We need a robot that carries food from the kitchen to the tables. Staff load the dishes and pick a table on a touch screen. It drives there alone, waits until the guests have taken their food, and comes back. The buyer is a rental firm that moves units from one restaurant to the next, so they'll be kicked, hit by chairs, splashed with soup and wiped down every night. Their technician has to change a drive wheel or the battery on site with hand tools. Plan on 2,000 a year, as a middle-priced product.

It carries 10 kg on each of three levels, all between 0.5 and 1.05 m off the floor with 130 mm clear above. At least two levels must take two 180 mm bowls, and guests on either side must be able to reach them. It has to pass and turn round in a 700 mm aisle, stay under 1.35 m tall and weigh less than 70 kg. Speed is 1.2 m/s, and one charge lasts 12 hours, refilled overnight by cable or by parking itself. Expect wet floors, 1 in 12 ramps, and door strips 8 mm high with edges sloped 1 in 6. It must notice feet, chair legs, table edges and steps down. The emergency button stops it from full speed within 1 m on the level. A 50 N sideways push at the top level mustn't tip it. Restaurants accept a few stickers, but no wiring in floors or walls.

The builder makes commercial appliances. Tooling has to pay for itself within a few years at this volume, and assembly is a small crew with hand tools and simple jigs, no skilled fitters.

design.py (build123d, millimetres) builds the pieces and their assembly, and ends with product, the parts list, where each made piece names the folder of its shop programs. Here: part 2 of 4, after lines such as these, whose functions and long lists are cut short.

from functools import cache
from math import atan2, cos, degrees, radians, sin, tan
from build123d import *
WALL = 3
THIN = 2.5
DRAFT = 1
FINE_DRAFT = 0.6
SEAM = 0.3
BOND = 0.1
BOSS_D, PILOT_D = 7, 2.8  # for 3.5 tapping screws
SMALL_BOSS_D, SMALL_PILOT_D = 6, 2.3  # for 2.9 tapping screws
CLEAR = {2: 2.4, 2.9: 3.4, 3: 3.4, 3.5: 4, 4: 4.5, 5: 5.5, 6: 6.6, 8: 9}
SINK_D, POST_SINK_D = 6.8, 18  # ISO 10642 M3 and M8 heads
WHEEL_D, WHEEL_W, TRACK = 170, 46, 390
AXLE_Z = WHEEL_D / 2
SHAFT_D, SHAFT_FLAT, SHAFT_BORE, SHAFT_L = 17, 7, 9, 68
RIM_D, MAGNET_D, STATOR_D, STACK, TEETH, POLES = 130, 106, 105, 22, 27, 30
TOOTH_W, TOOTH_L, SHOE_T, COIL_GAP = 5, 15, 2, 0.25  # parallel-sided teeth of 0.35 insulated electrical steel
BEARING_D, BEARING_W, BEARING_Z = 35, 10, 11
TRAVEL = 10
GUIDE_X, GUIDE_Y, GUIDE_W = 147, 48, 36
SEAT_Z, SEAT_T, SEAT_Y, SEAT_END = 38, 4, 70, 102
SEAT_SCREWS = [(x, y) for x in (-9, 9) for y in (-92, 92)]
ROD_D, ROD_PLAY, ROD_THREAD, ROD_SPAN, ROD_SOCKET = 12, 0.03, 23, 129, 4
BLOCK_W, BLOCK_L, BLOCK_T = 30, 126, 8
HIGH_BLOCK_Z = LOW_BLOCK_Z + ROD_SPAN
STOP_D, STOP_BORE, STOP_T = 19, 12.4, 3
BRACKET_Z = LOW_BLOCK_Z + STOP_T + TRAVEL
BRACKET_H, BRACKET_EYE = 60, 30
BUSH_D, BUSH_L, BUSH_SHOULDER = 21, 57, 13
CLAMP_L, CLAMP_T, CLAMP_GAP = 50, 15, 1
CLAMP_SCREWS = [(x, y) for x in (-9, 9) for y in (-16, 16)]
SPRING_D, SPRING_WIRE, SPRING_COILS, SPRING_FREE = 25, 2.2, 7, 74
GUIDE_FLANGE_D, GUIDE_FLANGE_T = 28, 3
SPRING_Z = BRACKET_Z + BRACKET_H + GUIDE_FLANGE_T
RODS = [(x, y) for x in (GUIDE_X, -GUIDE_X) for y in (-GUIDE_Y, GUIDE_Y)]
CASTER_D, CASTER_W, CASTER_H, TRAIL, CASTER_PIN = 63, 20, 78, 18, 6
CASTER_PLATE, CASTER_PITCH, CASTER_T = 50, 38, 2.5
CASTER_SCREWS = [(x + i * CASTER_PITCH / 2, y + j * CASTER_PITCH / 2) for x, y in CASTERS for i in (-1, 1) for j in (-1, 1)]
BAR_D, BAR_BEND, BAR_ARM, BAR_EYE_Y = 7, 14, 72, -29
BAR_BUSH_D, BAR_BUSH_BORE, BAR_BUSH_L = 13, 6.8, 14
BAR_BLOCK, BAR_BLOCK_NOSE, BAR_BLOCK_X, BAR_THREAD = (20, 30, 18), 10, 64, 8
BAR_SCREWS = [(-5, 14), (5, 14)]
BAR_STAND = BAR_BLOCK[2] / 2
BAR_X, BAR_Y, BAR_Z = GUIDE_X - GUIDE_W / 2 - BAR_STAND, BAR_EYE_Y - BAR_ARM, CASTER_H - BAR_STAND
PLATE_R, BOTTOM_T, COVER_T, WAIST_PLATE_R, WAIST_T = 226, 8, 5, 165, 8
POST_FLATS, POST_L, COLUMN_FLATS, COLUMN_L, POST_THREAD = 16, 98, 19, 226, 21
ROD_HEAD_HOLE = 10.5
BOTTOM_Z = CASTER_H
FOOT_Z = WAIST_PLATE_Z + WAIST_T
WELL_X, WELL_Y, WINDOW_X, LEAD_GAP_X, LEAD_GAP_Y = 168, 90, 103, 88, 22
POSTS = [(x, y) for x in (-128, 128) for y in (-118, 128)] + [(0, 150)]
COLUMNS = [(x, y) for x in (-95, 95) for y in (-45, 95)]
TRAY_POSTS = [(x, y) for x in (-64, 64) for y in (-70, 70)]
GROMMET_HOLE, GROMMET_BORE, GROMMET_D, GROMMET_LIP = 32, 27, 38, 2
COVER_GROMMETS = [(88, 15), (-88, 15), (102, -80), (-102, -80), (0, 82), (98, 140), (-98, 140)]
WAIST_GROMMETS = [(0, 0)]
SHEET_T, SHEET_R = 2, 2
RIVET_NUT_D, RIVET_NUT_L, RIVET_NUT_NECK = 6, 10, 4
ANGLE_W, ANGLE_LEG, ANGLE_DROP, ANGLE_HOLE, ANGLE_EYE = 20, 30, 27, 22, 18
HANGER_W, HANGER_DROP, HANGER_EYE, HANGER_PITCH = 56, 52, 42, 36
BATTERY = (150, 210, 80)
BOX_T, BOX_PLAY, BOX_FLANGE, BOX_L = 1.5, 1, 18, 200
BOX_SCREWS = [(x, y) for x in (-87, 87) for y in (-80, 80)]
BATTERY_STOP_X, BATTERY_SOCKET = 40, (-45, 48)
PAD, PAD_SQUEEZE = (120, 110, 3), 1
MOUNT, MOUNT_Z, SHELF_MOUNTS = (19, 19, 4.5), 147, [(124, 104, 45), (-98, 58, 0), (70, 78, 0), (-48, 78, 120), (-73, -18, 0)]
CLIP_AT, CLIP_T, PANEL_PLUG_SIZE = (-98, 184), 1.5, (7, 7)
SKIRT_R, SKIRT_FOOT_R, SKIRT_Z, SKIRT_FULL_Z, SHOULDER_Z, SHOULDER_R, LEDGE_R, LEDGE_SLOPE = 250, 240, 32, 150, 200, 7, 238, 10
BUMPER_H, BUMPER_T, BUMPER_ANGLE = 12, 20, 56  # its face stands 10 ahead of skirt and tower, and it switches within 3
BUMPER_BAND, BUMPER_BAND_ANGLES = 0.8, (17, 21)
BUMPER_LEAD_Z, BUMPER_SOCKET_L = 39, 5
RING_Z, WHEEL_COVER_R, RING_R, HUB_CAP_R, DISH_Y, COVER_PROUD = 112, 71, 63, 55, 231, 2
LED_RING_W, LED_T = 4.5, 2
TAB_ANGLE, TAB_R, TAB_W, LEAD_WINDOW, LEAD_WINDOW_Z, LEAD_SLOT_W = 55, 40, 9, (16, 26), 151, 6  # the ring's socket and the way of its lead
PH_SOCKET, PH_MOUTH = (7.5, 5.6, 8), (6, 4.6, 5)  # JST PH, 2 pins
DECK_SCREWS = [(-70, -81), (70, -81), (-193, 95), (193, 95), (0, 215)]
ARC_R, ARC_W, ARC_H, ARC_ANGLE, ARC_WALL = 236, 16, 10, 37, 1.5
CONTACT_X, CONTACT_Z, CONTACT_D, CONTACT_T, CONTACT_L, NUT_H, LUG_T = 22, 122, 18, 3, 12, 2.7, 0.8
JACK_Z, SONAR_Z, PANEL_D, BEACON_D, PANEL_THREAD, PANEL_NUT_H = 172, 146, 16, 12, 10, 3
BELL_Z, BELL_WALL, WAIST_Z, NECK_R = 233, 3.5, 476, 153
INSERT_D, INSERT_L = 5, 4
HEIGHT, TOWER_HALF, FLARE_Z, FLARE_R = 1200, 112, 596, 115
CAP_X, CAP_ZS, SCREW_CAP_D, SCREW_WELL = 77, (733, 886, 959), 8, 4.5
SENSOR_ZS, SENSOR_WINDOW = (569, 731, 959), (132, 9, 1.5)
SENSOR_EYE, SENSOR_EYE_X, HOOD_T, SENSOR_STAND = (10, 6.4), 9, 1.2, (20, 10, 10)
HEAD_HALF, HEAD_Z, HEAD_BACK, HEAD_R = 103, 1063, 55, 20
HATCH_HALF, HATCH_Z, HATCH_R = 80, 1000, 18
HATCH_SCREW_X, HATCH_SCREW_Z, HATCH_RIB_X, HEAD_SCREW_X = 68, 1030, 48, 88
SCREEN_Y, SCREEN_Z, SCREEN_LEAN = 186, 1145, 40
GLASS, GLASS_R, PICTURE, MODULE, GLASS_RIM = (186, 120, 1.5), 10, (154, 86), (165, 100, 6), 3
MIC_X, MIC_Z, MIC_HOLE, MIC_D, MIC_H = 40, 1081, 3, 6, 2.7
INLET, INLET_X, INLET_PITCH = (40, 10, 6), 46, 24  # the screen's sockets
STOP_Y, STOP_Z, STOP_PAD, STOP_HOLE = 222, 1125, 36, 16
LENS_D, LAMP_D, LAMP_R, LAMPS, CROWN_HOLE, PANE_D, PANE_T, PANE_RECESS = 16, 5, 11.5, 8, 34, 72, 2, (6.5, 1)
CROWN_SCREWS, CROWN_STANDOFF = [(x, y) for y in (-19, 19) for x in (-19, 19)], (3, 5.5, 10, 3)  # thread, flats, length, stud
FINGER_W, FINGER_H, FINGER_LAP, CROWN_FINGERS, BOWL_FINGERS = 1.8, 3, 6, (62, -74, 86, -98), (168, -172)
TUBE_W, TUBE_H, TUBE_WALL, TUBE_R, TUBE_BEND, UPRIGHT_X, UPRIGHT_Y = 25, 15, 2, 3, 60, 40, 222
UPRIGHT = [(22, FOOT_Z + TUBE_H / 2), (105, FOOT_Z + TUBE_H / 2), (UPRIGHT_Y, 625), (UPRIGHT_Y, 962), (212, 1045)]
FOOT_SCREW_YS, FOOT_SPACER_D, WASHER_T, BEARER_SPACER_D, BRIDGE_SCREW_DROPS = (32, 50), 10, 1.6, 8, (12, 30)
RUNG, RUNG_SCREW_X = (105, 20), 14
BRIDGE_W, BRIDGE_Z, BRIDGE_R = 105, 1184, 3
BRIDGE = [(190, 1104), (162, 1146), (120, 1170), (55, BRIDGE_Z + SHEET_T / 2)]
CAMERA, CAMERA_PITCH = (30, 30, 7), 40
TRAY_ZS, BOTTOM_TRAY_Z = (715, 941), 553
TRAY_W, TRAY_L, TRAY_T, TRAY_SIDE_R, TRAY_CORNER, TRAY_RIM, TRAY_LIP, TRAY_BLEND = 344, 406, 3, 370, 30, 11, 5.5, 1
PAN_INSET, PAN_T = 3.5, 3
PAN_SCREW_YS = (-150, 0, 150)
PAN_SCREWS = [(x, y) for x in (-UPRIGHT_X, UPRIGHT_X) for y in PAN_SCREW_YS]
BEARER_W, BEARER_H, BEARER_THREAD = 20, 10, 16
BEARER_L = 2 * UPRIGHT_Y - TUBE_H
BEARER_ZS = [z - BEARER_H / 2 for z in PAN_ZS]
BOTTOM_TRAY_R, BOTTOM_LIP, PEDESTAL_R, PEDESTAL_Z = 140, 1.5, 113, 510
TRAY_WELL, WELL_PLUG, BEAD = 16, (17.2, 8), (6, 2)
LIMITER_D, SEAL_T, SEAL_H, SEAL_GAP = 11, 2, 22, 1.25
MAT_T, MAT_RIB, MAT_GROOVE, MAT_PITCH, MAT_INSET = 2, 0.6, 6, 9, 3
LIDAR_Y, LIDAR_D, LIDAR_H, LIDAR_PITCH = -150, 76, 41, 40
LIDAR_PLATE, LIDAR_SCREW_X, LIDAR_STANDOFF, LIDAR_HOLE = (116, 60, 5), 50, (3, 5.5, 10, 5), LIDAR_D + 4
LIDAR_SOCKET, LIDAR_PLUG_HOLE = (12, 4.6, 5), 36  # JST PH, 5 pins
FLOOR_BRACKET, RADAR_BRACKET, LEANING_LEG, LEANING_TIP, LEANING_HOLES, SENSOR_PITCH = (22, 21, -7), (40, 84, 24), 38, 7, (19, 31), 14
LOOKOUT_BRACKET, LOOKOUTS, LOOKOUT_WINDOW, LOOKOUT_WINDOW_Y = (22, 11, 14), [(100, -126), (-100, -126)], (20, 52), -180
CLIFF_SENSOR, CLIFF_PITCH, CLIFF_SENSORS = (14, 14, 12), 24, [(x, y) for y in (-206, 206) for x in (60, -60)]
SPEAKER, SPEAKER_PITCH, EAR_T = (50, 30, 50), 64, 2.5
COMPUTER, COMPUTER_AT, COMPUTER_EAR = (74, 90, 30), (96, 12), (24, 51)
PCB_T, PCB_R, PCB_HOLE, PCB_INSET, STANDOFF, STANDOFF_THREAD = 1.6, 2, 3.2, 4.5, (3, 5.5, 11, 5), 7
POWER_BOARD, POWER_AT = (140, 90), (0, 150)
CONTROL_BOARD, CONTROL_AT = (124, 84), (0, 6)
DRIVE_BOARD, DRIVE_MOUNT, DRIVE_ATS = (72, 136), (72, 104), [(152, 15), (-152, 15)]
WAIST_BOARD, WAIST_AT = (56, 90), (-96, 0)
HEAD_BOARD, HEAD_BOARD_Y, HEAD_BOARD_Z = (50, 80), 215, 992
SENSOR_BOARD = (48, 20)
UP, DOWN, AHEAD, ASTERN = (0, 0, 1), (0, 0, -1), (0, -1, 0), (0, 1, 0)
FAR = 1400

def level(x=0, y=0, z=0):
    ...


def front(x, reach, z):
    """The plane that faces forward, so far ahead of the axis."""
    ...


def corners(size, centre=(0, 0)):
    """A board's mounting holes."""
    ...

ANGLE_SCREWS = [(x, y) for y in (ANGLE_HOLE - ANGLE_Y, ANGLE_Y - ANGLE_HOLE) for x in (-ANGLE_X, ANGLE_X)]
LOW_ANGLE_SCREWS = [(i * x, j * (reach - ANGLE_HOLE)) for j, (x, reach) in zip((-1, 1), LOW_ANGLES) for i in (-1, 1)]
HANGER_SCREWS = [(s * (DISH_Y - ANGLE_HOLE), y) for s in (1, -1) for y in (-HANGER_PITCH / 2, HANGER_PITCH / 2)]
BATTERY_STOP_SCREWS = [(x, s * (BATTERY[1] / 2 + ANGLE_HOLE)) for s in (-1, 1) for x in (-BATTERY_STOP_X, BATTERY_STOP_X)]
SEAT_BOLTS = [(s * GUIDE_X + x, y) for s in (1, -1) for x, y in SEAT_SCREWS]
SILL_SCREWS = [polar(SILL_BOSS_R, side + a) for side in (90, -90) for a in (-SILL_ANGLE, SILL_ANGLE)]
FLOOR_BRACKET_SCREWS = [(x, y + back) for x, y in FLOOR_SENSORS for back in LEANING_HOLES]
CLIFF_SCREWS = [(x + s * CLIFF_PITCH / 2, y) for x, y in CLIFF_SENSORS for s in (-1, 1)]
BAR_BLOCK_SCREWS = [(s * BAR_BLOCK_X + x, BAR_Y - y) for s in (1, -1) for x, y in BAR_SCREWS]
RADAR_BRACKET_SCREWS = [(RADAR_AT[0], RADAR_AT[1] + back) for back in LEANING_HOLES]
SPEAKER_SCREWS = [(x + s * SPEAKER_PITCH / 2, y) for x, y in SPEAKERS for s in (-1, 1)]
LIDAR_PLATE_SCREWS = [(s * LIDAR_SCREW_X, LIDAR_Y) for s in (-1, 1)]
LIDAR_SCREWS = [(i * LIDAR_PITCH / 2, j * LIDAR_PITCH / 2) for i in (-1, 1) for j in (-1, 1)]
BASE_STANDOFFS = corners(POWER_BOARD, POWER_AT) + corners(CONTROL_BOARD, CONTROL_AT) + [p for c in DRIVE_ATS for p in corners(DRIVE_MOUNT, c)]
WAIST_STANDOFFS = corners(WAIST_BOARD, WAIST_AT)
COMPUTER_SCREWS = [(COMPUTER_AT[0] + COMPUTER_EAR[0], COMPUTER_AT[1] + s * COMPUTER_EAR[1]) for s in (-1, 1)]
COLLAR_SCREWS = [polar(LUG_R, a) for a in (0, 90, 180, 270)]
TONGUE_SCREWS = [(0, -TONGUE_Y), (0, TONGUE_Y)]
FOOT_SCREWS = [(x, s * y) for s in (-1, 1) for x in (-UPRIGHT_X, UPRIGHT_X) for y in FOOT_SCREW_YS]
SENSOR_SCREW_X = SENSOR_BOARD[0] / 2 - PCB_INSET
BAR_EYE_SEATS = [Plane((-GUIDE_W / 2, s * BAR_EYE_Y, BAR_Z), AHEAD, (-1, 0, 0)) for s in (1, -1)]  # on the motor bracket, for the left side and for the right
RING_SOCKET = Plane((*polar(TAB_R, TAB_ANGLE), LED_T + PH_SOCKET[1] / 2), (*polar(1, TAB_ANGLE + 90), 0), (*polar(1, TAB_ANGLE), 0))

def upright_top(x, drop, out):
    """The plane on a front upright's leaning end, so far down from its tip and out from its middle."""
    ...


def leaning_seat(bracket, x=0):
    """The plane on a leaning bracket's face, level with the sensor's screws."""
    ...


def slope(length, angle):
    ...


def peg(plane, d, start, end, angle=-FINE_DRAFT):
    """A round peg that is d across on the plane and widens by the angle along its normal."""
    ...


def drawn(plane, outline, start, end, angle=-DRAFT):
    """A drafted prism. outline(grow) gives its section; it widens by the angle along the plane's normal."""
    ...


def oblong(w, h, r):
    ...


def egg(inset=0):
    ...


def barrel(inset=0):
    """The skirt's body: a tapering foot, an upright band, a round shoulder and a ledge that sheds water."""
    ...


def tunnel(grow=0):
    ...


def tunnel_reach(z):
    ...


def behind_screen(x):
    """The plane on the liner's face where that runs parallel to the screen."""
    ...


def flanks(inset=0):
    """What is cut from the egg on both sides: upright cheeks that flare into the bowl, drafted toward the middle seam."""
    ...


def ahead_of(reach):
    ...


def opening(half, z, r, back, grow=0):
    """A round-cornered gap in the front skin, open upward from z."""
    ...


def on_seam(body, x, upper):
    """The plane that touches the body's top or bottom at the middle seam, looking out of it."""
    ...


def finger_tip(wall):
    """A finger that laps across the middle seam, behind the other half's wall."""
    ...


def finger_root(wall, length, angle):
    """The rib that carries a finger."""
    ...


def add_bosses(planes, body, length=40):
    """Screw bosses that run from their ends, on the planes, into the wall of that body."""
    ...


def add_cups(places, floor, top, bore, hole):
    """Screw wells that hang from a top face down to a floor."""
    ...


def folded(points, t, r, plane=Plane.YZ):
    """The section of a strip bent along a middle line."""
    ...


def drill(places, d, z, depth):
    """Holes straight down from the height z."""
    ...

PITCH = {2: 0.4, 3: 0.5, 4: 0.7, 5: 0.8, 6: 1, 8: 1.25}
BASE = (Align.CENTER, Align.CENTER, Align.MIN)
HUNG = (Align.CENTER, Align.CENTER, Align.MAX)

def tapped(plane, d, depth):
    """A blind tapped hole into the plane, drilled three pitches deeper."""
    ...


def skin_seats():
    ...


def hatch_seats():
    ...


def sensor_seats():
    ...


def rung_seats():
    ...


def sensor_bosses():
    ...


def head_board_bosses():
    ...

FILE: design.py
def make_hatch():
    with BuildPart() as hatch:
        add(opening(HATCH_HALF, HATCH_Z, HATCH_R, 150))
        split(bisect_by=Plane((0, -SCREEN_Y - 40, HEAD_Z - 2 * SEAM), z_dir=(0, slope(1, DRAFT), 1)), keep=Keep.BOTTOM)
        add(egg(), mode=Mode.INTERSECT)
        add(egg(WALL), mode=Mode.SUBTRACT)
        add_bosses([p.offset(THIN) for p in hatch_seats()], egg)
        # Two ribs come to rest on the roof bridge when a hand pushes
        ribs = [drawn(front(s * HATCH_RIB_X, UPRIGHT_Y, HATCH_SCREW_Z), oblong(1.6, 42, 0.5), -5, 30, FINE_DRAFT) & egg(WALL / 2) for s in (-1, 1)]
        add([rib.solid().split(upright_top(0, 0, TUBE_H / 2 + SHEET_T + 2 * SEAM)) for rib in ribs])
    return hatch.part


def screw_wells(seats):
    return [peg(p, SCREW_CAP_D, -10, 0) for p in seats]


def sprue_stub():
    return front(0, UPRIGHT_Y + TUBE_H / 2, sum(BEARER_ZS) / 2)


def floor_notch():
    return peg(level(z=PEDESTAL_Z), 2 * (PEDESTAL_R - slope(BOTTOM_TRAY_Z - PEDESTAL_Z, FINE_DRAFT) + SEAL_GAP), -20, 50, DRAFT)


def add_screw_wells(seats):
    add([peg(p, SCREW_CAP_D + 4, -10, THIN) - tunnel(WALL / 2) for p in seats])
    add(screw_wells(seats), mode=Mode.SUBTRACT)
    add([peg(p, CLEAR[3.5], -1, 4, FINE_DRAFT) for p in seats], mode=Mode.SUBTRACT)


def add_liner_bosses(planes, d, pilot):
    add([peg(p, d, -35, 0) - tunnel(WALL / 2) for p in planes])
    add([peg(p, pilot, -35, 1, FINE_DRAFT) - tunnel(WALL - 1) for p in planes], mode=Mode.SUBTRACT)


def roof_walls():
    return [on_seam(tunnel(WALL), x, True) for x in CROWN_FINGERS]


@cache
def liner():
    with BuildPart() as shell:
        add(egg(WALL + SEAM))
        add(ahead_of(SEAM / 2), mode=Mode.INTERSECT)
        add([*flanks(), tunnel()], mode=Mode.SUBTRACT)
        add(ahead_of(-10).cut(*flanks(WALL), tunnel(WALL)), mode=Mode.SUBTRACT)
        add(floor_notch(), mode=Mode.SUBTRACT)
        add([drawn(front(x, tunnel_reach(z), z), oblong(BEARER_W + 1, BEARER_H + 1, 0.5), -2, 6, DRAFT) for z in BEARER_ZS for x in (-UPRIGHT_X, UPRIGHT_X)], mode=Mode.SUBTRACT)
        add_screw_wells(skin_seats())
        add_liner_bosses(rung_seats(), BOSS_D, PILOT_D)
        add(peg(sprue_stub(), 4, -30, 0) - tunnel(WALL / 2))
        add([rib for wall in roof_walls() for rib in (finger_root(wall, 8, FINE_DRAFT), finger_tip(wall))])
    return shell.part


def moulded_front_liner():
    with BuildPart() as shell:
        add(liner())
        add_screw_wells(hatch_seats())
        add_liner_bosses(head_board_bosses(), SMALL_BOSS_D, SMALL_PILOT_D)
    return shell.part


def make_front_liner():
    with BuildPart() as shell:
        add(moulded_front_liner())
        with Locations(*[behind_screen(s * HEAD_SCREW_X) for s in (-1, 1)]):
            Cylinder(CLEAR[3.5] / 2, 4 * WALL, mode=Mode.SUBTRACT)
    return shell.part


def make_rear_liner():
    with BuildPart() as shell:
        add(liner())
        add_liner_bosses(sensor_bosses(), SMALL_BOSS_D, SMALL_PILOT_D)
        eyes = [p.shift_origin(p.origin + Vector(s * SENSOR_EYE_X, 0, 0)).offset(-SEAM) for p in sensor_seats() for s in (-1, 1)]
        add([drawn(p, oblong(SENSOR_EYE[0] + 2 * HOOD_T, SENSOR_EYE[1] + 2 * HOOD_T, 2), -35, 0, -FINE_DRAFT) - tunnel(WALL / 2) for p in eyes])
        add([drawn(p, oblong(*SENSOR_EYE, 0.8), -35, 1, FINE_DRAFT) for p in eyes], mode=Mode.SUBTRACT)
    return shell.part


def make_sensor_window():
    with BuildPart() as window:
        with BuildSketch():
            SlotOverall(*SENSOR_WINDOW[:2])
        extrude(amount=SENSOR_WINDOW[2], taper=DRAFT)
    return window.part


# Trays

def tray_plan(inset):
    def outline(grow):
        with BuildSketch() as sketch:
            Rectangle(FAR, TRAY_L + 2 * (grow - inset))
            for s in (-1, 1):
                with Locations(Location((s * (TRAY_SIDE_R - TRAY_W / 2), 0), 90)):
                    Circle(TRAY_SIDE_R + grow - inset, mode=Mode.INTERSECT)
            fillet(sketch.vertices(), TRAY_CORNER + grow - inset)
        return sketch.wire()
    return outline


def tray_recess():
    return drawn(level(), tray_plan(THIN), 0, TRAY_LIP + 1, 5)


def make_tray():
    """It lies on its pan, which its lower rim embraces, and lifts off for washing."""
    with BuildPart() as tray:
        add(drawn(level(z=TRAY_LIP), tray_plan(0), -TRAY_RIM, 0, DRAFT))
        fillet(tray.edges().group_by(Axis.Z)[0], TRAY_BLEND)
        add([tray_recess(), drawn(level(z=-TRAY_T), tray_plan(THIN), -TRAY_RIM, 0)], mode=Mode.SUBTRACT)
    return tray.part


def pan_blank():
    return Face(tray_plan(PAN_INSET)(0))


def make_tray_pan():
    with BuildPart() as pan:
        extrude(pan_blank(), PAN_T, UP)
        with Locations(*[(x, y, PAN_T) for x, y in PAN_SCREWS]):
            CounterSinkHole(CLEAR[3] / 2, SINK_D / 2, counter_sink_angle=90)
    return pan.part


def bottom_tray_recess():
    return peg(level(z=BOTTOM_TRAY_Z), 2 * (BOTTOM_TRAY_R - THIN), 0, BOTTOM_LIP + 1, 5)


def make_bottom_tray():
    top, under = level(z=BOTTOM_TRAY_Z), level(z=BOTTOM_TRAY_Z - THIN)
    with BuildPart() as tray:
        add(peg(top, 2 * BOTTOM_TRAY_R, -6, BOTTOM_LIP, DRAFT))
        add([bottom_tray_recess(), peg(under, 2 * (BOTTOM_TRAY_R - THIN), -10, 0)], mode=Mode.SUBTRACT)
        add(peg(top, 2 * PEDESTAL_R, PEDESTAL_Z - BOTTOM_TRAY_Z, -1, FINE_DRAFT))
        add(peg(under, 2 * (PEDESTAL_R - THIN), -60, 0), mode=Mode.SUBTRACT)
        add_cups(TRAY_POSTS, FOOT_Z + POST_L, BOTTOM_TRAY_Z, TRAY_WELL, LIMITER_D + SEAM)
    return tray.part


def ribbed_mat(outline):
    with BuildPart() as mat:
        extrude(outline, MAT_T)
        with BuildSketch(Plane.XZ):
            with GridLocations(MAT_PITCH, 0, int(outline.bounding_box().size.X / MAT_PITCH) - 1, 1):
                Polygon((-MAT_GROOVE / 2, MAT_T), (0, MAT_T - MAT_RIB), (MAT_GROOVE / 2, MAT_T), align=None)
        extrude(amount=TRAY_L, both=True, mode=Mode.SUBTRACT)
    return mat.part


def make_tray_mat():
    return ribbed_mat(Face(tray_plan(MAT_INSET)(0)))


def make_round_mat():
    return ribbed_mat(Face(Wire.make_circle(BOTTOM_TRAY_R - MAT_INSET)))


# Chassis

BOTTOM_TAPS = {3: CLIFF_SCREWS, 4: LOW_ANGLE_SCREWS + SPEAKER_SCREWS + BATTERY_STOP_SCREWS + FLOOR_BRACKET_SCREWS + BAR_BLOCK_SCREWS, 5: CASTER_SCREWS + BOX_SCREWS, 6: SEAT_BOLTS}
BOTTOM_HOLES = {CLEAR[3.5]: SILL_SCREWS}
COVER_TAPS = {3: BASE_STANDOFFS, 4: ANGLE_SCREWS + HANGER_SCREWS + LIDAR_PLATE_SCREWS + DECK_SCREWS}
COVER_HOLES = {ROD_HEAD_HOLE: RODS}
WAIST_TAPS = {3: WAIST_STANDOFFS, 4: COLLAR_SCREWS + COMPUTER_SCREWS + RADAR_BRACKET_SCREWS + TONGUE_SCREWS, 6: FOOT_SCREWS}


def bottom_blank():
    with BuildSketch() as blank:
        Circle(PLATE_R)
        with PolarLocations(PLATE_R, 2):
            for x, y in ((WELL_X, WELL_Y), (WINDOW_X, SEAT_Y), (LEAD_GAP_X, LEAD_GAP_Y)):
                RectangleRounded(2 * (PLATE_R - x), 2 * y, 5, mode=Mode.SUBTRACT)
    return blank.sketch


def round_blank(r, holes):
    with BuildSketch() as blank:
        Circle(r)
        for d, places in holes.items():
            with Locations(*places):
                Circle(d / 2, mode=Mode.SUBTRACT)
    return blank.sketch


def cover_blank():
    return round_blank(PLATE_R, {CLEAR[8]: POSTS + COLUMNS, GROMMET_HOLE: COVER_GROMMETS, LIDAR_HOLE: [(0, LIDAR_Y)]})


def waist_blank():
    return round_blank(WAIST_PLATE_R, {CLEAR[8]: COLUMNS + TRAY_POSTS, GROMMET_HOLE: WAIST_GROMMETS})


def drilled_plate(blank, t, taps, holes):
    with BuildPart() as plate:
        extrude(blank, t)
        for d, places in [*taps.items(), *holes.items()]:
            drill(places, d, t, t)
    return plate.part


def make_bottom_plate():
    with BuildPart() as plate:
        add(drilled_plate(bottom_blank(), BOTTOM_T, BOTTOM_TAPS, BOTTOM_HOLES))
        with Locations(*[Plane((x, y, 0), z_dir=DOWN) for x, y in POSTS]):
            CounterSinkHole(CLEAR[8] / 2, POST_SINK_D / 2, counter_sink_angle=90)
    return plate.part


def make_cover_plate():
    return drilled_plate(cover_blank(), COVER_T, COVER_TAPS, COVER_HOLES)


def make_waist_plate():
    return drilled_plate(waist_blank(), WAIST_T, WAIST_TAPS, {})


END_CHAMFER = 0.8
ROD_L = ROD_SPAN + 2 * ROD_SOCKET


def end_holes(length, thread, depth):
    return [tapped(level(z=length), thread, depth), tapped(Plane((0, 0, 0), z_dir=DOWN), thread, depth)]


def pillar(flats, length):
    """Hexagon bar, which a spanner holds while its screws are driven."""
    with BuildPart() as bar:
        with BuildSketch():
            RegularPolygon(flats / 2, 6, major_radius=False)
        extrude(amount=length)
        add(end_holes(length, 8, POST_THREAD), mode=Mode.SUBTRACT)
    return bar.part


def make_post():
    return pillar(POST_FLATS, POST_L)


def make_column():
    return pillar(COLUMN_FLATS, COLUMN_L)


def make_guide_rod():
    with BuildPart() as rod:  # 12 g6 once it is chromed
        Cylinder((ROD_D - ROD_PLAY) / 2, ROD_L, align=BASE)
        chamfer(rod.edges().filter_by(GeomType.CIRCLE), END_CHAMFER)
        add(end_holes(ROD_L, 6, ROD_THREAD), mode=Mode.SUBTRACT)
    return rod.part


def make_rod_block():
    """Its two bored sockets hold the rods at the pitch of the motor bracket's bores."""
    with BuildPart() as bar:
        Box(BLOCK_W, BLOCK_L, BLOCK_T, align=HUNG)
        with Locations((0, -GUIDE_Y), (0, GUIDE_Y)):
            CounterSinkHole(ROD_D / 2, ROD_D / 2 + LEAD_IN, ROD_SOCKET, 90)  # 12 H7
            Hole(CLEAR[6] / 2)
    return bar.part


SEAT_HALF = [(SEAT_Y + SEAT_T / 2, SEAT_Z - SEAT_T / 2), (SEAT_Y + SEAT_T / 2, BOTTOM_Z - SEAT_T / 2), (SEAT_END, BOTTOM_Z - SEAT_T / 2)]
SEAT_HAT = [(-y, z) for y, z in reversed(SEAT_HALF)] + SEAT_HALF


def make_seat():
    """A hat that hangs under the bottom plate. With rods, springs and motor on it, it is one unit that comes out downward."""
    with BuildPart() as seat:
        extrude(folded(SEAT_HAT, SEAT_T, SEAT_T), GUIDE_W / 2, both=True)
        drill(SEAT_SCREWS, CLEAR[6], BOTTOM_Z, SEAT_T)
        drill([(0, -GUIDE_Y), (0, GUIDE_Y)], CLEAR[6], SEAT_Z, SEAT_T)
    return seat.part


SADDLE_Z, SADDLE_L = AXLE_Z + SHAFT_FLAT - CLAMP_GAP, 2 * GUIDE_Y - BRACKET_EYE
CLAMP_THREAD, LEAD_IN = 16, 0.5
BAR_TAPS = [seat.shift_origin(seat.from_local_coords(p)) for seat in BAR_EYE_SEATS for p in BAR_SCREWS]


def bracket_section():
    """Two eyes for the rods, and a saddle for the motor's 17 shaft between them."""
    with BuildSketch(Plane.YZ) as section:
        with Locations((0, BRACKET_Z)):
            Rectangle(2 * GUIDE_Y + BRACKET_EYE, BRACKET_H, align=(Align.CENTER, Align.MIN))
        with Locations((0, SADDLE_Z)):
            Rectangle(SADDLE_L, BRACKET_H, align=(Align.CENTER, Align.MIN), mode=Mode.SUBTRACT)
        with Locations((0, AXLE_Z + SHAFT_D / 2)):
            SlotCenterToCenter(SHAFT_D, SHAFT_D, rotation=90, mode=Mode.SUBTRACT)
    return section.sketch


def make_motor_bracket():
    with BuildPart() as bracket:
        extrude(bracket_section(), GUIDE_W / 2, both=True)
        with Locations(*[(0, y, BRACKET_Z + BRACKET_H) for y in (-GUIDE_Y, GUIDE_Y)]):
            CounterSinkHole(BUSH_D / 2, BUSH_D / 2 + LEAD_IN, BUSH_L, 90)  # 21 H7 for an LM12LUU ball bush, which the spring keeps on its shoulder
            Hole(BUSH_SHOULDER / 2)
        add([tapped(level(x, y, SADDLE_Z), 6, CLAMP_THREAD) for x, y in CLAMP_SCREWS], mode=Mode.SUBTRACT)
        add([tapped(p, 4, BAR_THREAD) for p in BAR_TAPS], mode=Mode.SUBTRACT)
    return bracket.part


BAR_REACH = BAR_ARM + BAR_BUSH_L / 2


def make_roll_bar():
    with BuildPart() as bar:
        with BuildLine() as path:
            FilletPolyline((BAR_X, BAR_REACH), (BAR_X, 0), (-BAR_X, 0), (-BAR_X, BAR_REACH), radius=BAR_BEND)
        with BuildSketch(front(BAR_X, -BAR_REACH, 0)):
            Circle(BAR_D / 2)
        sweep(path=path.line)
        chamfer(bar.edges().group_by(Axis.Y)[-1], END_CHAMFER)
    return bar.part


def make_bar_block():
    """It holds a rubber bush. Two carry the roll bar under the bottom plate, and one on each motor bracket takes an arm."""
    with BuildPart() as holder:
        with Locations((0, -BAR_BLOCK_NOSE)):
            Box(*BAR_BLOCK, align=(Align.CENTER, Align.MIN, Align.MIN))
        with Locations(Plane((BAR_BLOCK[0] / 2, 0, BAR_STAND), z_dir=(1, 0, 0))):
            CounterSinkHole(BAR_BUSH_D / 2, BAR_BUSH_D / 2 + LEAD_IN, counter_sink_angle=90)
        drill(BAR_SCREWS, CLEAR[4], BAR_BLOCK[2], BAR_BLOCK[2])
    return holder.part


def make_shaft_clamp():
    with BuildPart() as clamp:
        Box(GUIDE_W, CLAMP_L, CLAMP_T, align=BASE)
        drill(CLAMP_SCREWS, CLEAR[6], CLAMP_T, CLAMP_T)
    return clamp.part


GUIDE_L = HIGH_BLOCK_Z - TRAVEL - STOP_T - BRACKET_Z - BRACKET_H


def guide_bore():
    return peg(level(z=GUIDE_L), ROD_D + 0.4, -GUIDE_L - 1, 0)


def make_spring_guide():
    with BuildPart() as guide:
        add(peg(level(), GUIDE_FLANGE_D, 0, GUIDE_FLANGE_T))
        add(peg(level(), SPRING_D - 2 * SPRING_WIRE - 1, 0, GUIDE_L))
        add(guide_bore(), mode=Mode.SUBTRACT)
    return guide.part


def sleeve(outer, inner, length):
    with BuildPart() as ring:
        Cylinder(outer / 2, length, align=BASE)
        Hole(inner / 2)
    return ring.part


def make_spring():
    return sleeve(SPRING_D, SPRING_D - 2 * SPRING_WIRE, HIGH_BLOCK_Z - SPRING_Z)


def make_travel_stop():
    return sleeve(STOP_D, STOP_BORE, STOP_T)


BOX_TOP = BATTERY[2] + PAD[2] - PAD_SQUEEZE + BOX_T / 2
BOX_X = BATTERY[0] / 2 + BOX_PLAY + BOX_T / 2
BOX_HAT = [(-BOX_X - BOX_FLANGE, BOX_T / 2), (-BOX_X, BOX_T / 2), (-BOX_X, BOX_TOP), (BOX_X, BOX_TOP), (BOX_X, BOX_T / 2), (BOX_X + BOX_FLANGE, BOX_T / 2)]


def make_battery_box():
    """A tunnel: with the front skirt and the two front stops off, the pack slides out forward."""
    with BuildPart() as box:
        extrude(folded(BOX_HAT, BOX_T, BOX_T, Plane.XZ), BOX_L / 2, both=True)
        drill(BOX_SCREWS, CLEAR[5], BOX_T, BOX_T)
    return box.part


def make_battery_pad():
    with BuildPart() as pad:
        with BuildSketch():
            RectangleRounded(*PAD[:2], 5)
        extrude(amount=PAD[2])
    return pad.part


def angle_line(drop):
    """The middle line of a bracket that lies on a plate and turns down past its edge."""
    return [(ANGLE_LEG, SHEET_T / 2), (SHEET_T / 2, SHEET_T / 2), (SHEET_T / 2, -drop)]


def angle_bracket(width, drop, eye, xs, eye_d):
    with BuildPart() as bracket:
        extrude(folded(angle_line(drop), SHEET_T, SHEET_R), width / 2, both=True)
        drill([(x, ANGLE_HOLE) for x in xs], CLEAR[4], SHEET_T, SHEET_T)
        with Locations(*[front(x, 0, -eye) for x in xs]):
            Hole(eye_d / 2, 2 * SHEET_T)
    return bracket.part


def make_skirt_bracket():
    return angle_bracket(ANGLE_W, ANGLE_DROP, ANGLE_EYE, [0], CLEAR[4])


def make_side_bracket():
    return angle_bracket(HANGER_W, HANGER_DROP, HANGER_EYE, [-HANGER_PITCH / 2, HANGER_PITCH / 2], RIVET_NUT_D)


def leaning_line(bracket):
    """The middle line of a bracket that hangs under a plate and aims a sensor."""
    tip = leaning_seat(bracket).from_local_coords((0, -LEANING_TIP, -SHEET_T / 2))
    return [(LEANING_LEG, -SHEET_T / 2), (0, -SHEET_T / 2), (tip.Y, tip.Z)]


def leaning_bracket(bracket):
    with BuildPart() as angle:
        extrude(folded(leaning_line(bracket), SHEET_T, SHEET_R), bracket[0] / 2, both=True)
        drill([(0, y) for y in LEANING_HOLES], CLEAR[4], 0, SHEET_T)
        with Locations(*[leaning_seat(bracket, s * SENSOR_PITCH / 2) for s in (-1, 1)]):
            Hole(CLEAR[3] / 2, SHEET_T)
    return angle.part


def make_sensor_bracket():
    return leaning_bracket(FLOOR_BRACKET)


def make_lookout_bracket():
    return leaning_bracket(LOOKOUT_BRACKET)


def make_radar_bracket():
    return leaning_bracket(RADAR_BRACKET)


def lidar_blank():
    with BuildSketch() as blank:
        RectangleRounded(*LIDAR_PLATE[:2], 6)
        Circle(LIDAR_PLUG_HOLE / 2, mode=Mode.SUBTRACT)
    return blank.sketch


def make_lidar_plate():
    """It hangs under the cover plate: with the front skirt off, the plug pulled and two screws out, the lidar comes down ahead of the battery."""
    with BuildPart() as plate:
        extrude(lidar_blank(), LIDAR_PLATE[2])
        drill([(-LIDAR_SCREW_X, 0), (LIDAR_SCREW_X, 0)], CLEAR[4], LIDAR_PLATE[2], LIDAR_PLATE[2])
        with Locations(*[Plane((x, y, 0), z_dir=DOWN) for x, y in LIDAR_SCREWS]):
            CounterSinkHole(CLEAR[3] / 2, SINK_D / 2, counter_sink_angle=90)
    return plate.part


def make_dock_contact():
    with BuildPart() as contact:
        Cylinder(CONTACT_D / 2, CONTACT_T, align=BASE)
        Cylinder(5 / 2, CONTACT_L, align=HUNG)
        chamfer(contact.edges().sort_by(Axis.Z)[0], LEAD_IN)
        with BuildSketch():
            Circle(5)
            Circle(3.8 / 2, mode=Mode.SUBTRACT)
        extrude(amount=-2, mode=Mode.SUBTRACT)  # thread relief
    return contact.part


# Tower frame

def make_upright():
    with BuildPart() as tube:
        with BuildLine(Plane.YZ) as path:
            FilletPolyline(*[(-reach, z) for reach, z in UPRIGHT], radius=TUBE_BEND)
        with BuildSketch(front(0, *UPRIGHT[0])):
            RectangleRounded(TUBE_W, TUBE_H, TUBE_R)
            RectangleRounded(TUBE_W - 2 * TUBE_WALL, TUBE_H - 2 * TUBE_WALL, TUBE_R - TUBE_WALL, mode=Mode.SUBTRACT)
        sweep(path=path.line)
        drill([(0, -y) for y in FOOT_SCREW_YS], CLEAR[6], FOOT_Z + TUBE_H, TUBE_H)
        drill([(0, -y) for y in FOOT_SCREW_YS], FOOT_SPACER_D + 0.2, FOOT_Z + TUBE_H, 2 * TUBE_WALL)
        with Locations(*[front(0, UPRIGHT_Y, z) for z in BEARER_ZS]):
            Cylinder(CLEAR[5] / 2, 2 * TUBE_H, mode=Mode.SUBTRACT)
        with Locations(*[front(0, UPRIGHT_Y + TUBE_H / 2, z) for z in BEARER_ZS]):
            Cylinder(BEARER_SPACER_D / 2 + 0.1, 4 * TUBE_WALL, mode=Mode.SUBTRACT)
        with Locations(*[upright_top(0, drop, TUBE_H / 2) for drop in BRIDGE_SCREW_DROPS]):
            Cylinder(RIVET_NUT_D / 2, 4 * TUBE_WALL, mode=Mode.SUBTRACT)
    return tube.part


def make_rung():
    with BuildPart() as rung:
        with BuildSketch():
            RectangleRounded(*RUNG, 3)
        extrude(amount=SHEET_T)
        drill([(-UPRIGHT_X, 0), (UPRIGHT_X, 0)], CLEAR[5], SHEET_T, SHEET_T)
        drill([(-RUNG_SCREW_X, 0), (RUNG_SCREW_X, 0)], CLEAR[3.5], SHEET_T, SHEET_T)
    return rung.part


def make_bearer():
    with BuildPart() as bearer:
        Box(BEARER_W, BEARER_L, BEARER_H)
        add([tapped(Plane((0, s * BEARER_L / 2, 0), z_dir=(0, s, 0)), 5, BEARER_THREAD) for s in (-1, 1)], mode=Mode.SUBTRACT)
        drill([(0, y) for y in PAN_SCREW_YS], 3, BEARER_H / 2, BEARER_H)
    return bearer.part

BRIDGE_TAPS = {2: [(-CAMERA_PITCH / 2, 0), (CAMERA_PITCH / 2, 0)], 3: CROWN_SCREWS}


def bridge_line():
    leg = [upright_top(0, drop, (TUBE_H + SHEET_T) / 2).origin for drop in (BRIDGE_SCREW_DROPS[1] + 10, -4)]
    half = [(p.Y, p.Z) for p in leg] + [(-reach, z) for reach, z in BRIDGE]
    return half + [(-y, z) for y, z in reversed(half)]


def bridge_seats():
    return [upright_top(x, drop, TUBE_H / 2 + SHEET_T) for x in (-UPRIGHT_X, UPRIGHT_X) for drop in BRIDGE_SCREW_DROPS]


def make_roof_bridge():
    with BuildPart() as bridge:
        extrude(folded(bridge_line(), SHEET_T, BRIDGE_R), BRIDGE_W / 2, both=True)
        with Locations(*[Rot(0, 0, a) * p.location for a in (0, 180) for p in bridge_seats()]):
            Cylinder(CLEAR[4] / 2, 4 * SHEET_T, mode=Mode.SUBTRACT)
        for d, places in BRIDGE_TAPS.items():
            drill(places, d, BRIDGE_Z + SHEET_T, SHEET_T)
    return bridge.part


# Circuit boards, bare

def circuit_board(size, holes):
    with BuildPart() as board:
        with BuildSketch():
            RectangleRounded(*size, PCB_R)
            with Locations(*holes):
                Circle(PCB_HOLE / 2, mode=Mode.SUBTRACT)
        extrude(amount=PCB_T)
    return board.part


def make_power_board():
    return circuit_board(POWER_BOARD, corners(POWER_BOARD))


def make_control_board():
    return circuit_board(CONTROL_BOARD, corners(CONTROL_BOARD))


def make_drive_board():
    return circuit_board(DRIVE_BOARD, corners(DRIVE_MOUNT))


def make_waist_board():
    return circuit_board(WAIST_BOARD, corners(WAIST_BOARD))


def make_head_board():
    return circuit_board(HEAD_BOARD, corners(HEAD_BOARD))


def make_sensor_board():
    return circuit_board(SENSOR_BOARD, [(-SENSOR_SCREW_X, 0), (SENSOR_SCREW_X, 0)])


# Bought hub motor: its axis is z, pointing outward from the wheel's middle; the shaft's flat faces +y

def make_motor_stator():
    with BuildPart() as stator:
        with BuildSketch():
            Circle(STATOR_D / 2)
            Circle(STATOR_D / 2 - SHOE_T, mode=Mode.SUBTRACT)
            Circle(STATOR_D / 2 - SHOE_T - TOOTH_L)
            with PolarLocations(STATOR_D / 2 - SHOE_T - TOOTH_L / 2, TEETH, 180 / TEETH):
                Rectangle(TOOTH_L + SHOE_T, TOOTH_W)
            with PolarLocations(STATOR_D / 2, TEETH):
                Rectangle(6, 2, mode=Mode.SUBTRACT)
            with PolarLocations(21, 6):
                Circle(7, mode=Mode.SUBTRACT)
        extrude(amount=STACK / 2 - 1, both=True)
        Cylinder(SHAFT_D / 2 + 2, 2 * BEARING_Z)
        with Locations((0, 0, BEARING_Z + BEARING_W)):
            Cylinder(SHAFT_D / 2, SHAFT_L + BEARING_Z + BEARING_W, align=HUNG)
        with Locations((0, 0, -SHAFT_L)):
            Cylinder(SHAFT_BORE / 2, SHAFT_L, align=BASE, mode=Mode.SUBTRACT)
        with Locations((0, SHAFT_FLAT + SHAFT_D / 2, -SHAFT_L)):
            Box(SHAFT_D, SHAFT_D, GUIDE_W + 3, align=BASE, mode=Mode.SUBTRACT)
    return stator.part


def make_motor_winding():
    root, tip = Plane.YZ.offset(STATOR_D / 2 - 16), Plane.YZ.offset(STATOR_D / 2 - 3.5)
    with BuildPart() as coil:
        for plane, width in ((root, 8), (tip, 11)):
            with BuildSketch(plane):
                RectangleRounded(width, STACK + 8, 3)
        loft(ruled=True)
        with BuildSketch(root):
            Rectangle(TOOTH_W + 2 * COIL_GAP, STACK - 1)
        extrude(amount=TOOTH_L, mode=Mode.SUBTRACT)
    with BuildPart() as winding:
        with PolarLocations(0, TEETH, 180 / TEETH):
            add(coil.part)
        with BuildSketch(Plane.XY.offset(STACK / 2 - 1)):
            Circle(STATOR_D / 2 - 15)
            Circle(STATOR_D / 2 - 19, mode=Mode.SUBTRACT)
        extrude(amount=3)
    return winding.part


MOTOR_COVER_T, MOTOR_SCREW_R = 4, 60


def make_motor_rotor():
    half, ring = WHEEL_W / 2, MAGNET_D / 2 + 3
    with BuildPart() as rotor:
        with BuildSketch(Plane.XZ):
            Polygon((0, half - 1), (14, half - 1), (14, BEARING_Z + BEARING_W), (BEARING_D / 2, BEARING_Z + BEARING_W), (BEARING_D / 2, BEARING_Z + 1), (22, BEARING_Z + 1),
                    (24, half - 4), (ring, half - 4), (ring, MOTOR_COVER_T - half), (RIM_D / 2, MOTOR_COVER_T - half), (RIM_D / 2, half), (30, half), (22, half + 2), (0, half + 2), align=None)
        revolve(axis=Axis.Z)
        with PolarLocations(MAGNET_D / 2 + 2, POLES):
            Box(4, 10, STACK)
    return rotor.part


def make_motor_cover():
    half, seal = WHEEL_W / 2, SHAFT_D / 2 + 0.3
    with BuildPart() as cover:
        with BuildSketch(Plane.XZ):
            Polygon((seal, -half), (RIM_D / 2, -half), (RIM_D / 2, MOTOR_COVER_T - half), (24, MOTOR_COVER_T - half), (22, -BEARING_Z - 1), (BEARING_D / 2, -BEARING_Z - 1),
                    (BEARING_D / 2, -BEARING_Z - BEARING_W), (14, -BEARING_Z - BEARING_W), (14, 1.5 - half), (seal, 1.5 - half), align=None)
        revolve(axis=Axis.Z)
        with Locations((0, 0, -half)):
            with PolarLocations(MOTOR_SCREW_R, 6):
                Cylinder(3.5, 1.5, align=HUNG)
    return cover.part


def make_tyre():
    with BuildPart() as tyre:
        with BuildSketch(Plane.XZ) as section:
            with Locations((RIM_D / 2, 0)):
                Rectangle((WHEEL_D - RIM_D) / 2, WHEEL_W, align=(Align.MIN, Align.CENTER))
            fillet(section.vertices().group_by(Axis.X)[-1], 10)
            with Locations((WHEEL_D / 2, -7), (WHEEL_D / 2, 7)):
                Rectangle(4, 2, mode=Mode.SUBTRACT)
        revolve(axis=Axis.Z)
    return tyre.part


def make_inner_ring():
    return sleeve(22.8, SHAFT_D, BEARING_W)


def make_outer_ring():
    return sleeve(BEARING_D, 23, BEARING_W)


# Bought caster: the swivel is the z axis, the floor z = 0

RACE_D, RACE_H, KINGPIN_D = 36, 6, 10
CROWN_Z = CASTER_H - CASTER_T - RACE_H


def make_caster_plate():
    with BuildPart() as plate:
        with BuildSketch(Plane.XY.offset(CASTER_H)):
            RectangleRounded(CASTER_PLATE, CASTER_PLATE, 5)
            with GridLocations(CASTER_PITCH, CASTER_PITCH, 2, 2):
                Circle(CLEAR[5] / 2, mode=Mode.SUBTRACT)
        extrude(amount=-CASTER_T)
        with Locations((0, 0, CROWN_Z + 0.05)):
            Cylinder(RACE_D / 2, RACE_H, align=BASE)
            Cylinder(KINGPIN_D / 2 - 0.05, CASTER_T + 1, align=HUNG)
        with Locations((0, 0, CROWN_Z - CASTER_T - 0.05)):
            Cylinder(KINGPIN_D / 2 + 3, 2, align=HUNG)
    return plate.part


def make_caster_fork():
    inside, low = CASTER_W / 2 + 0.2, CASTER_D / 2
    with BuildPart() as fork:
        with BuildSketch(Plane.YZ):
            Polygon((-12, CROWN_Z), (-12, CROWN_Z - 6), (TRAIL - 6, low - 4), (TRAIL + 7, low), (TRAIL + 2, CROWN_Z), align=None)
            with Locations((TRAIL, low)):
                Circle(7.5)
        extrude(amount=inside + CASTER_T, both=True)
        with Locations((0, 0, CROWN_Z - CASTER_T)):
            Box(2 * inside, 2 * CASTER_D, CASTER_H, align=HUNG, mode=Mode.SUBTRACT)
            Cylinder(RACE_D / 2, CASTER_T, align=BASE)
        drill([(0, 0)], KINGPIN_D, CROWN_Z, CASTER_T)
        with Locations((0, TRAIL, low)):
            Cylinder(CASTER_PIN / 2 - 0.04, 2 * inside + 1, rotation=(0, 90, 0))
    return fork.part


def make_caster_wheel():
    with BuildPart() as wheel:
        Cylinder(CASTER_D / 2, CASTER_W)
        fillet(wheel.edges().filter_by(GeomType.CIRCLE), 4)
        Hole(CASTER_PIN / 2)
    return wheel.part


# Other bought parts

def block(size, r):
    with BuildPart() as body:
        with BuildSketch():
            RectangleRounded(*size[:2], r)
        extrude(amount=size[2])
    return body.part


def eared(size, r, ears, screw):
    """A cased unit with two screw ears."""
    with BuildPart() as unit:
        add(block(size, r))
        with BuildSketch():
            SlotCenterPoint((Vector(ears[0]) + Vector(ears[1])) / 2, ears[0], 3 * screw)
        extrude(amount=EAR_T)
        drill(ears, CLEAR[screw], EAR_T, EAR_T)
    return unit.part


def make_battery():
    with BuildPart() as pack:
        add(block(BATTERY, 6))
        with Locations((BATTERY_SOCKET[0], -BATTERY[1] / 2, BATTERY_SOCKET[1])):
            Box(16, 17, 8.6, mode=Mode.SUBTRACT)  # XT60 socket, with its two sleeves
            with GridLocations(7.2, 0, 2, 1):
                add(sleeve(5, 3.5, 8.5).rotate(Axis.X, -90))
    return pack.part


def make_speaker():
    with BuildPart() as speaker:
        add(eared(SPEAKER, 3, [(s * SPEAKER_PITCH / 2, 0) for s in (-1, 1)], 4))
        add(peg(Plane((0, SPEAKER[1] / 2, SPEAKER[2] / 2), z_dir=ASTERN), 40, -4, 0, 70), mode=Mode.SUBTRACT)
    return speaker.part


COMPUTER_SOCKETS = {"base": (21, 25), "audio": (-4, 16), "screen": (-36, 12), "camera": (-21, 12)}
SOCKET_X = -28


def make_computer():
    with BuildPart() as computer:
        add(eared(COMPUTER, 3, [(COMPUTER_EAR[0], s * COMPUTER_EAR[1]) for s in (-1, 1)], 4))
        with Locations((9, 0, COMPUTER[2])):
            with GridLocations(6, 0, 9, 1):
                Box(3, COMPUTER[1], 6, align=HUNG, mode=Mode.SUBTRACT)
        for y, length in COMPUTER_SOCKETS.values():
            with Locations((SOCKET_X, y, COMPUTER[2])):
                Box(7, length, 6, align=HUNG, mode=Mode.SUBTRACT)
    return computer.part


def make_lidar():
    with BuildPart() as lidar:
        Cylinder(LIDAR_D / 2, LIDAR_H / 2, align=BASE)
        Cylinder(LIDAR_D / 2 - 2, LIDAR_H, align=BASE)
        fillet(lidar.edges().sort_by(Axis.Z)[-1], 4)
        drill(LIDAR_SCREWS, 3, 7, 7)
        Box(*LIDAR_SOCKET, align=BASE, mode=Mode.SUBTRACT)
    return lidar.part


SENSOR_TAPS, SENSOR_THREAD = [(-SENSOR_PITCH / 2, 0), (SENSOR_PITCH / 2, 0)], 6


def ranging_unit(size, drop):
    """A cased sensor that looks along z, with two tapped holes in its back."""
    with BuildPart() as unit:
        with Locations((0, -drop)):
            add(block(size, 2))
        drill(SENSOR_TAPS, 3, SENSOR_THREAD, SENSOR_THREAD)
    return unit.part


def make_cliff_sensor():
    return eared(CLIFF_SENSOR, 2, [(s * CLIFF_PITCH / 2, 0) for s in (-1, 1)], 3)


def make_camera():
    tall = HEIGHT - SEAM - BRIDGE_Z - SHEET_T
    with BuildPart() as camera:
        add(eared(CAMERA, 2, BRIDGE_TAPS[2], 2))
        Cylinder(LENS_D / 2, tall, align=BASE)  # the lens hood reaches the pane and keeps the lamps' glare out
        with PolarLocations(LAMP_R, LAMPS):
            Cylinder(LAMP_D / 2, tall - 1, align=BASE)
        with Locations((0, -CAMERA[1] / 2, 3)):
            Box(6, 8, 3.2, mode=Mode.SUBTRACT)
    return camera.part


def make_screen_glass():
    with BuildPart() as glass:
        with BuildSketch():
            RectangleRounded(*GLASS[:2], GLASS_R)
            Rectangle(*PICTURE, mode=Mode.SUBTRACT)
        extrude(amount=GLASS[2])
    return glass.part


def make_screen_module():
    with BuildPart() as module:
        Box(*MODULE, align=HUNG)
        Box(*PICTURE, GLASS[2], align=BASE)
        with Locations((INLET_X, 0, -MODULE[2] - INLET[2] / 2)):
            Box(*INLET)
            with Locations(*[(s * INLET_PITCH / 2, -INLET[1] / 2) for s in (-1, 1)]):
                Box(7, 10, 4.8, mode=Mode.SUBTRACT)
    return module.part


def make_microphone():
    with BuildPart() as capsule:
        Cylinder(MIC_D / 2, MIC_H, align=HUNG)
    return capsule.part


def bumper_arc(start, end, grow=0):
    with BuildPart() as arc:
        with BuildSketch(Plane.YZ.rotated((0, 0, start))):
            with Locations((-SKIRT_FOOT_R, SKIRT_Z + BUMPER_H / 2)):
                RectangleRounded(2 * (BUMPER_T + grow), BUMPER_H + 2 * grow, 4 + grow)
        revolve(axis=Axis.Z, revolution_arc=end - start)
    return arc.part


def make_bumper():
    near, far = BUMPER_BAND_ANGLES
    with BuildPart() as strip:
        add([bumper_arc(-BUMPER_ANGLE, BUMPER_ANGLE), bumper_arc(near, far, BUMPER_BAND), bumper_arc(-far, -near, BUMPER_BAND)])
        add(barrel(-BOND), mode=Mode.SUBTRACT)
        with Locations(front(0, SKIRT_FOOT_R - BUMPER_SOCKET_L, BUMPER_LEAD_Z)):
            Box(*PH_SOCKET, align=BASE)
            Box(*PH_MOUTH, align=BASE, mode=Mode.SUBTRACT)
    return strip.part


def make_led_strip():
    with BuildPart() as strip:
        with BuildSketch(Plane.YZ.rotated((0, 0, 2 - ARC_ANGLE))):
            with Locations((ARC_W / 2 - ARC_R, 0)):
                Rectangle(8, LED_T / 2, align=(Align.CENTER, Align.MIN))
        revolve(axis=Axis.Z, revolution_arc=2 * ARC_ANGLE - 4)
        with PolarLocations(ARC_R - ARC_W / 2, 17, -122, 68):
            Box(5, 5, LED_T, align=BASE)
    return strip.part


def make_led_ring():
    inner = HUB_CAP_R + 1
    with BuildPart() as ring:
        with BuildSketch():
            Circle(inner + LED_RING_W)
            Circle(inner, mode=Mode.SUBTRACT)
            with PolarLocations(TAB_R, 1, TAB_ANGLE - 90):
                Rectangle(inner + 1 - TAB_R, TAB_W, align=(Align.MIN, Align.CENTER))
        extrude(amount=LED_T)
        with Locations(RING_SOCKET):
            Box(*PH_SOCKET, align=BASE)
            Box(*PH_MOUTH, align=BASE, mode=Mode.SUBTRACT)
    return ring.part


STOP_DEPTH, SWITCH_DEPTH, PANEL_DEPTH = 26, 17.1, 16


def make_stop_switch():
    with BuildPart() as switch:
        Cylinder(STOP_HOLE / 2, 12, align=HUNG)
        Cylinder(STOP_HOLE / 2 - 1, STOP_DEPTH, align=HUNG)
        Cylinder(11, 6, align=BASE)
    return switch.part


def make_stop_mushroom():
    with BuildPart() as cap:
        with Locations((0, 0, 11)):
            Cylinder(15, 9, align=BASE)
            fillet(cap.edges().sort_by(Axis.Z)[-1], 6)
            Cylinder(6, 5, align=HUNG)
    return cap.part


def make_main_switch():
    with BuildPart() as switch:
        Box(19, 12.7, 11, align=HUNG)
        Box(7.8, 4.8, SWITCH_DEPTH, align=HUNG)
        Box(21, 15, 2, align=BASE)
        with BuildSketch(Plane.XZ):
            Polygon((-8.3, 2), (8.3, 2), (8.3, 5.1), (-8.3, 3.1), align=None)
        extrude(amount=5, both=True)
    return switch.part


def panel_unit(d):
    """A flanged, threaded barrel that a nut holds in a panel."""
    with BuildPart() as unit:
        Cylinder(d / 2 + 1.5, 2, align=BASE)
        Cylinder(d / 2, PANEL_THREAD, align=HUNG)
        Cylinder(d / 2 - 1, PANEL_DEPTH, align=HUNG)
    return unit.part


def panel_sensor(d, socket):
    with BuildPart() as sensor:
        add(panel_unit(d))
        with Locations((0, 0, -PANEL_DEPTH)):
            Box(*socket, align=BASE, mode=Mode.SUBTRACT)
    return sensor.part


def make_charge_jack():
    with BuildPart() as jack:  # GX16, two pins and a key
        add(panel_unit(PANEL_D))
        Cylinder(PANEL_D / 2, 7, align=BASE)
        with BuildSketch(Plane.XY.offset(7)):
            Circle(6.3)
            with Locations((-3.3, 0), (3.3, 0), (0, 6.3)):
                Circle(1.2, mode=Mode.SUBTRACT)
        extrude(amount=-10, mode=Mode.SUBTRACT)
    return jack.part


def make_screw_cap():
    with BuildPart() as cap:  # its ribbed edge is drawn plain
        Cylinder(SCREW_CAP_D / 2 + 0.12, 1.4, align=BASE)
    return cap.part


def make_tie_mount():
    with BuildPart() as mount:
        add(block((*MOUNT[:2], 1.5), 2))
        Box(8, 6, MOUNT[2], align=BASE)
        with Locations((0, 0, 1.5)):
            Box(4.5, 6, 1.6, align=BASE, mode=Mode.SUBTRACT)
    return mount.part


def make_plug_clip():
    w, h = PANEL_PLUG_SIZE
    with BuildPart() as clip:
        add(block((*MOUNT[:2], CLIP_T), 2))
        Box(w + 2 * CLIP_T, 10, h + 2 * CLIP_T, align=BASE)
        with Locations((0, 0, CLIP_T)):
            Box(w, 10, h, align=BASE, mode=Mode.SUBTRACT)
            Box(w - 1.2, 10, 2 * h, align=BASE, mode=Mode.SUBTRACT)
    return clip.part


def grommet(t, outer=GROMMET_D, hole=GROMMET_HOLE, bore=GROMMET_BORE):
    with BuildPart() as ring:
        with Locations((0, 0, -GROMMET_LIP), (0, 0, t)):
            Cylinder(outer / 2, GROMMET_LIP, align=BASE)
        Cylinder(hole / 2, t, align=BASE)
        Hole(bore / 2)
    return ring.part


def make_insert():
    with BuildPart() as body:  # set with heat; its knurl is left off
        Cylinder(INSERT_D / 2, INSERT_L, align=HUNG)
        Hole(4 / 2)
    return body.part


def make_rivet_nut():
    with BuildPart() as body:  # its flush head and the bulge behind the sheet are left off
        Cylinder(RIVET_NUT_D / 2, RIVET_NUT_L, align=HUNG)
        CounterBoreHole(4 / 2, CLEAR[4] / 2, RIVET_NUT_NECK)
    return body.part


def make_spill_seal():
    with BuildPart() as band:
        top, low = level(z=BOTTOM_TRAY_Z), PEDESTAL_Z - BOTTOM_TRAY_Z
        add(peg(top, 2 * (PEDESTAL_R + SEAL_T), low, low + SEAL_H, FINE_DRAFT))
        add(peg(top, 2 * PEDESTAL_R, low, low + SEAL_H, FINE_DRAFT), mode=Mode.SUBTRACT)
    return band.part


def make_seam_bead():
    """Sealant under the seam between the liners' floors, from the bottom tray out to the skins."""
    width, thick = BEAD
    with BuildPart() as bead:
        with Locations((0, 0, WAIST_Z)):
            Box(SKIRT_R, width / 2, BOTTOM_TRAY_Z - WAIST_Z, align=(Align.MIN, Align.MAX, Align.MIN))
        add(bead.part.cut(*flanks(WALL + thick), tunnel(WALL + thick)), mode=Mode.SUBTRACT)
        add([*flanks(WALL), tunnel(WALL), floor_notch()], mode=Mode.SUBTRACT)
        add(egg(WALL + SEAM), mode=Mode.INTERSECT)
        mirror(about=Plane.XZ)
    return bead.part


def make_well_plug():
    with BuildPart() as plug:
        add(peg(level(), WELL_PLUG[0], -WELL_PLUG[1], 0, DRAFT))
    return plug.part


def hex_standoff(d, flats, length, stud):
    with BuildPart() as body:
        with BuildSketch():
            RegularPolygon(flats / 2, 6, major_radius=False)
        extrude(amount=length)
        Cylinder(d / 2, stud, align=HUNG)
        drill([(0, 0)], d, length, STANDOFF_THREAD)
    return body.part


def nut(d, flats, height):
    with BuildPart() as body:
        with BuildSketch():
            RegularPolygon(flats / 2, 6, major_radius=False)
            Circle(d / 2, mode=Mode.SUBTRACT)
        extrude(amount=height)
    return body.part


# Heads: across, high, and the key's size
HEADS = {"ISO4762": {4: (7, 4, 3), 6: (10, 6, 5), 8: (13, 8, 6)}, "ISO7380": {3: (5.7, 1.65, 2), 4: (7.6, 2.2, 2.5), 5: (9.5, 2.75, 3), 6: (10.5, 3.3, 4), 8: (14, 4.4, 5)},
         "ISO7045": {2: (4, 1.6, 1.5), 3: (5.6, 2.4, 2)}, "ISO10642": {3: (6.7, 1.86, 2), 8: (17.9, 4.96, 5)}, "TAPPING": {2.9: (5.5, 2.4, 2), 3.5: (6.6, 2.9, 2.5)}}


@cache
def screw(name):
    kind, size = name.split()
    d, length = map(float, size.lstrip("M").split("x"))
    across, high, key = HEADS[kind][d]
    tip = [(0.1 * d, -length), (d / 2, 0.8 * d - length)] if kind == "TAPPING" else [(0.4 * d, -length), (d / 2, 0.1 * d - length)]
    crown = {"ISO4762": [(d / 2, 0), (across / 2, 0), (across / 2, 0.9 * high), (0.45 * across, high)], "ISO10642": [(d / 2, -high), (across / 2, 0)]}.get(
        kind, [(d / 2, 0), (across / 2, 0), (across / 2, 0.3 * high), (0.3 * across, high)])
    with BuildPart() as body:
        with BuildSketch(Plane.XZ):
            Polygon((0, -length), *tip, *crown, (0, crown[-1][1]), align=None)
        revolve(axis=Axis.Z)
        with BuildSketch(Plane.XY.offset(crown[-1][1])):
            RegularPolygon(key / 2, 6, major_radius=False)
        extrude(amount=-0.55 * high, mode=Mode.SUBTRACT)
    return body.part


# Machine screws come with a thread-locking patch
SCREWS = {
    "Caster screw": "ISO7380 M5x10", "Seat bolt": "ISO4762 M6x12", "Post screw": "ISO7380 M8x20", "Rod screw": "ISO4762 M6x25", "Clamp bolt": "ISO4762 M6x30",
    "Box screw": "ISO7380 M5x8", "Bracket screw": "ISO7380 M4x6", "Mounting screw": "ISO7380 M4x8", "Lidar plate screw": "ISO7380 M4x10", "Collar screw": "ISO7380 M4x12",
    "Lidar screw": "ISO10642 M3x10", "Sensor screw": "ISO7045 M3x6", "Board screw": "ISO7045 M3x6", "Camera screw": "ISO7045 M2x5", "Foot bolt": "ISO7380 M6x25",
    "Bearer bolt": "ISO7380 M5x30", "Bridge screw": "ISO7380 M4x12", "Skirt screw": "TAPPING 3.5x9.5", "Sill screw": "TAPPING 3.5x19", "Roof screw": "TAPPING 3.5x9.5",
    "Rung screw": "TAPPING 3.5x13", "Skin screw": "TAPPING 3.5x13", "Pan screw": "ISO10642 M3x10", "Boss screw": "TAPPING 2.9x8", "Wheel cover screw": "ISO7380 M4x12",
    "Service screw": "ISO7380 M4x8", "Door screw": "ISO7380 M4x8", "Tongue screw": "ISO7380 M4x8", "Pane screw": "ISO7380 M3x10",
    "Floor screw": "ISO10642 M8x25", "Bar screw": "ISO4762 M4x25",
}


def at(point, way=UP):
    return Plane(point, z_dir=way).location


def on(places, z, way=UP):
    return [at((x, y, z), way) for x, y in places]


def turn(angle):
    return Location((0, 0, 0), (0, 0, angle))


def against(plane):
    """On the plane, facing the other way."""
    return plane.location * Location((0, 0, 0), (0, 180, 0))


def some(name, first, last=0):
    """Copies 1 to first, or first to last."""
    return [f"{name}-{k}" for k in (range(first, last + 1) if last else range(1, first + 1))]


def put(copies, way=UP, travel=60):
    return {"put": [copies] if isinstance(copies, str) else copies, "from": list(way), "travel": travel}


def thread(d, start, end, male=False, pitch=0):
    return {"male": male, "d": d, "pitch": pitch or PITCH[d], "from": list(start), "to": list(end)}


def plate_threads(taps, t, z=0):
    return [thread(d, (x, y, z + t), (x, y, z)) for d, places in taps.items() for x, y in places]


def end_threads(d, length, depth):
    return [thread(d, (0, 0, 0), (0, 0, depth)), thread(d, (0, 0, length), (0, 0, length - depth))]


def made(name, material, finish, **more):
    return {name: {"folder": name.lower().replace(" ", "_"), "material": material, "finish": finish, **more}}


def bought(name, what, finish, material, grams, **more):
    return {name: {"bought": what, "finish": finish, "material": material, "grams": grams, **more}}


def bought_standoff(name, size, grams):
    d, _, length, stud = size
    return bought(name, f"hexagon standoff M{d} x {length}, male-female", "zinc steel", "steel", grams,
                  threads=[thread(d, (0, 0, 0), (0, 0, -stud), True), thread(d, (0, 0, length), (0, 0, length - STANDOFF_THREAD))])
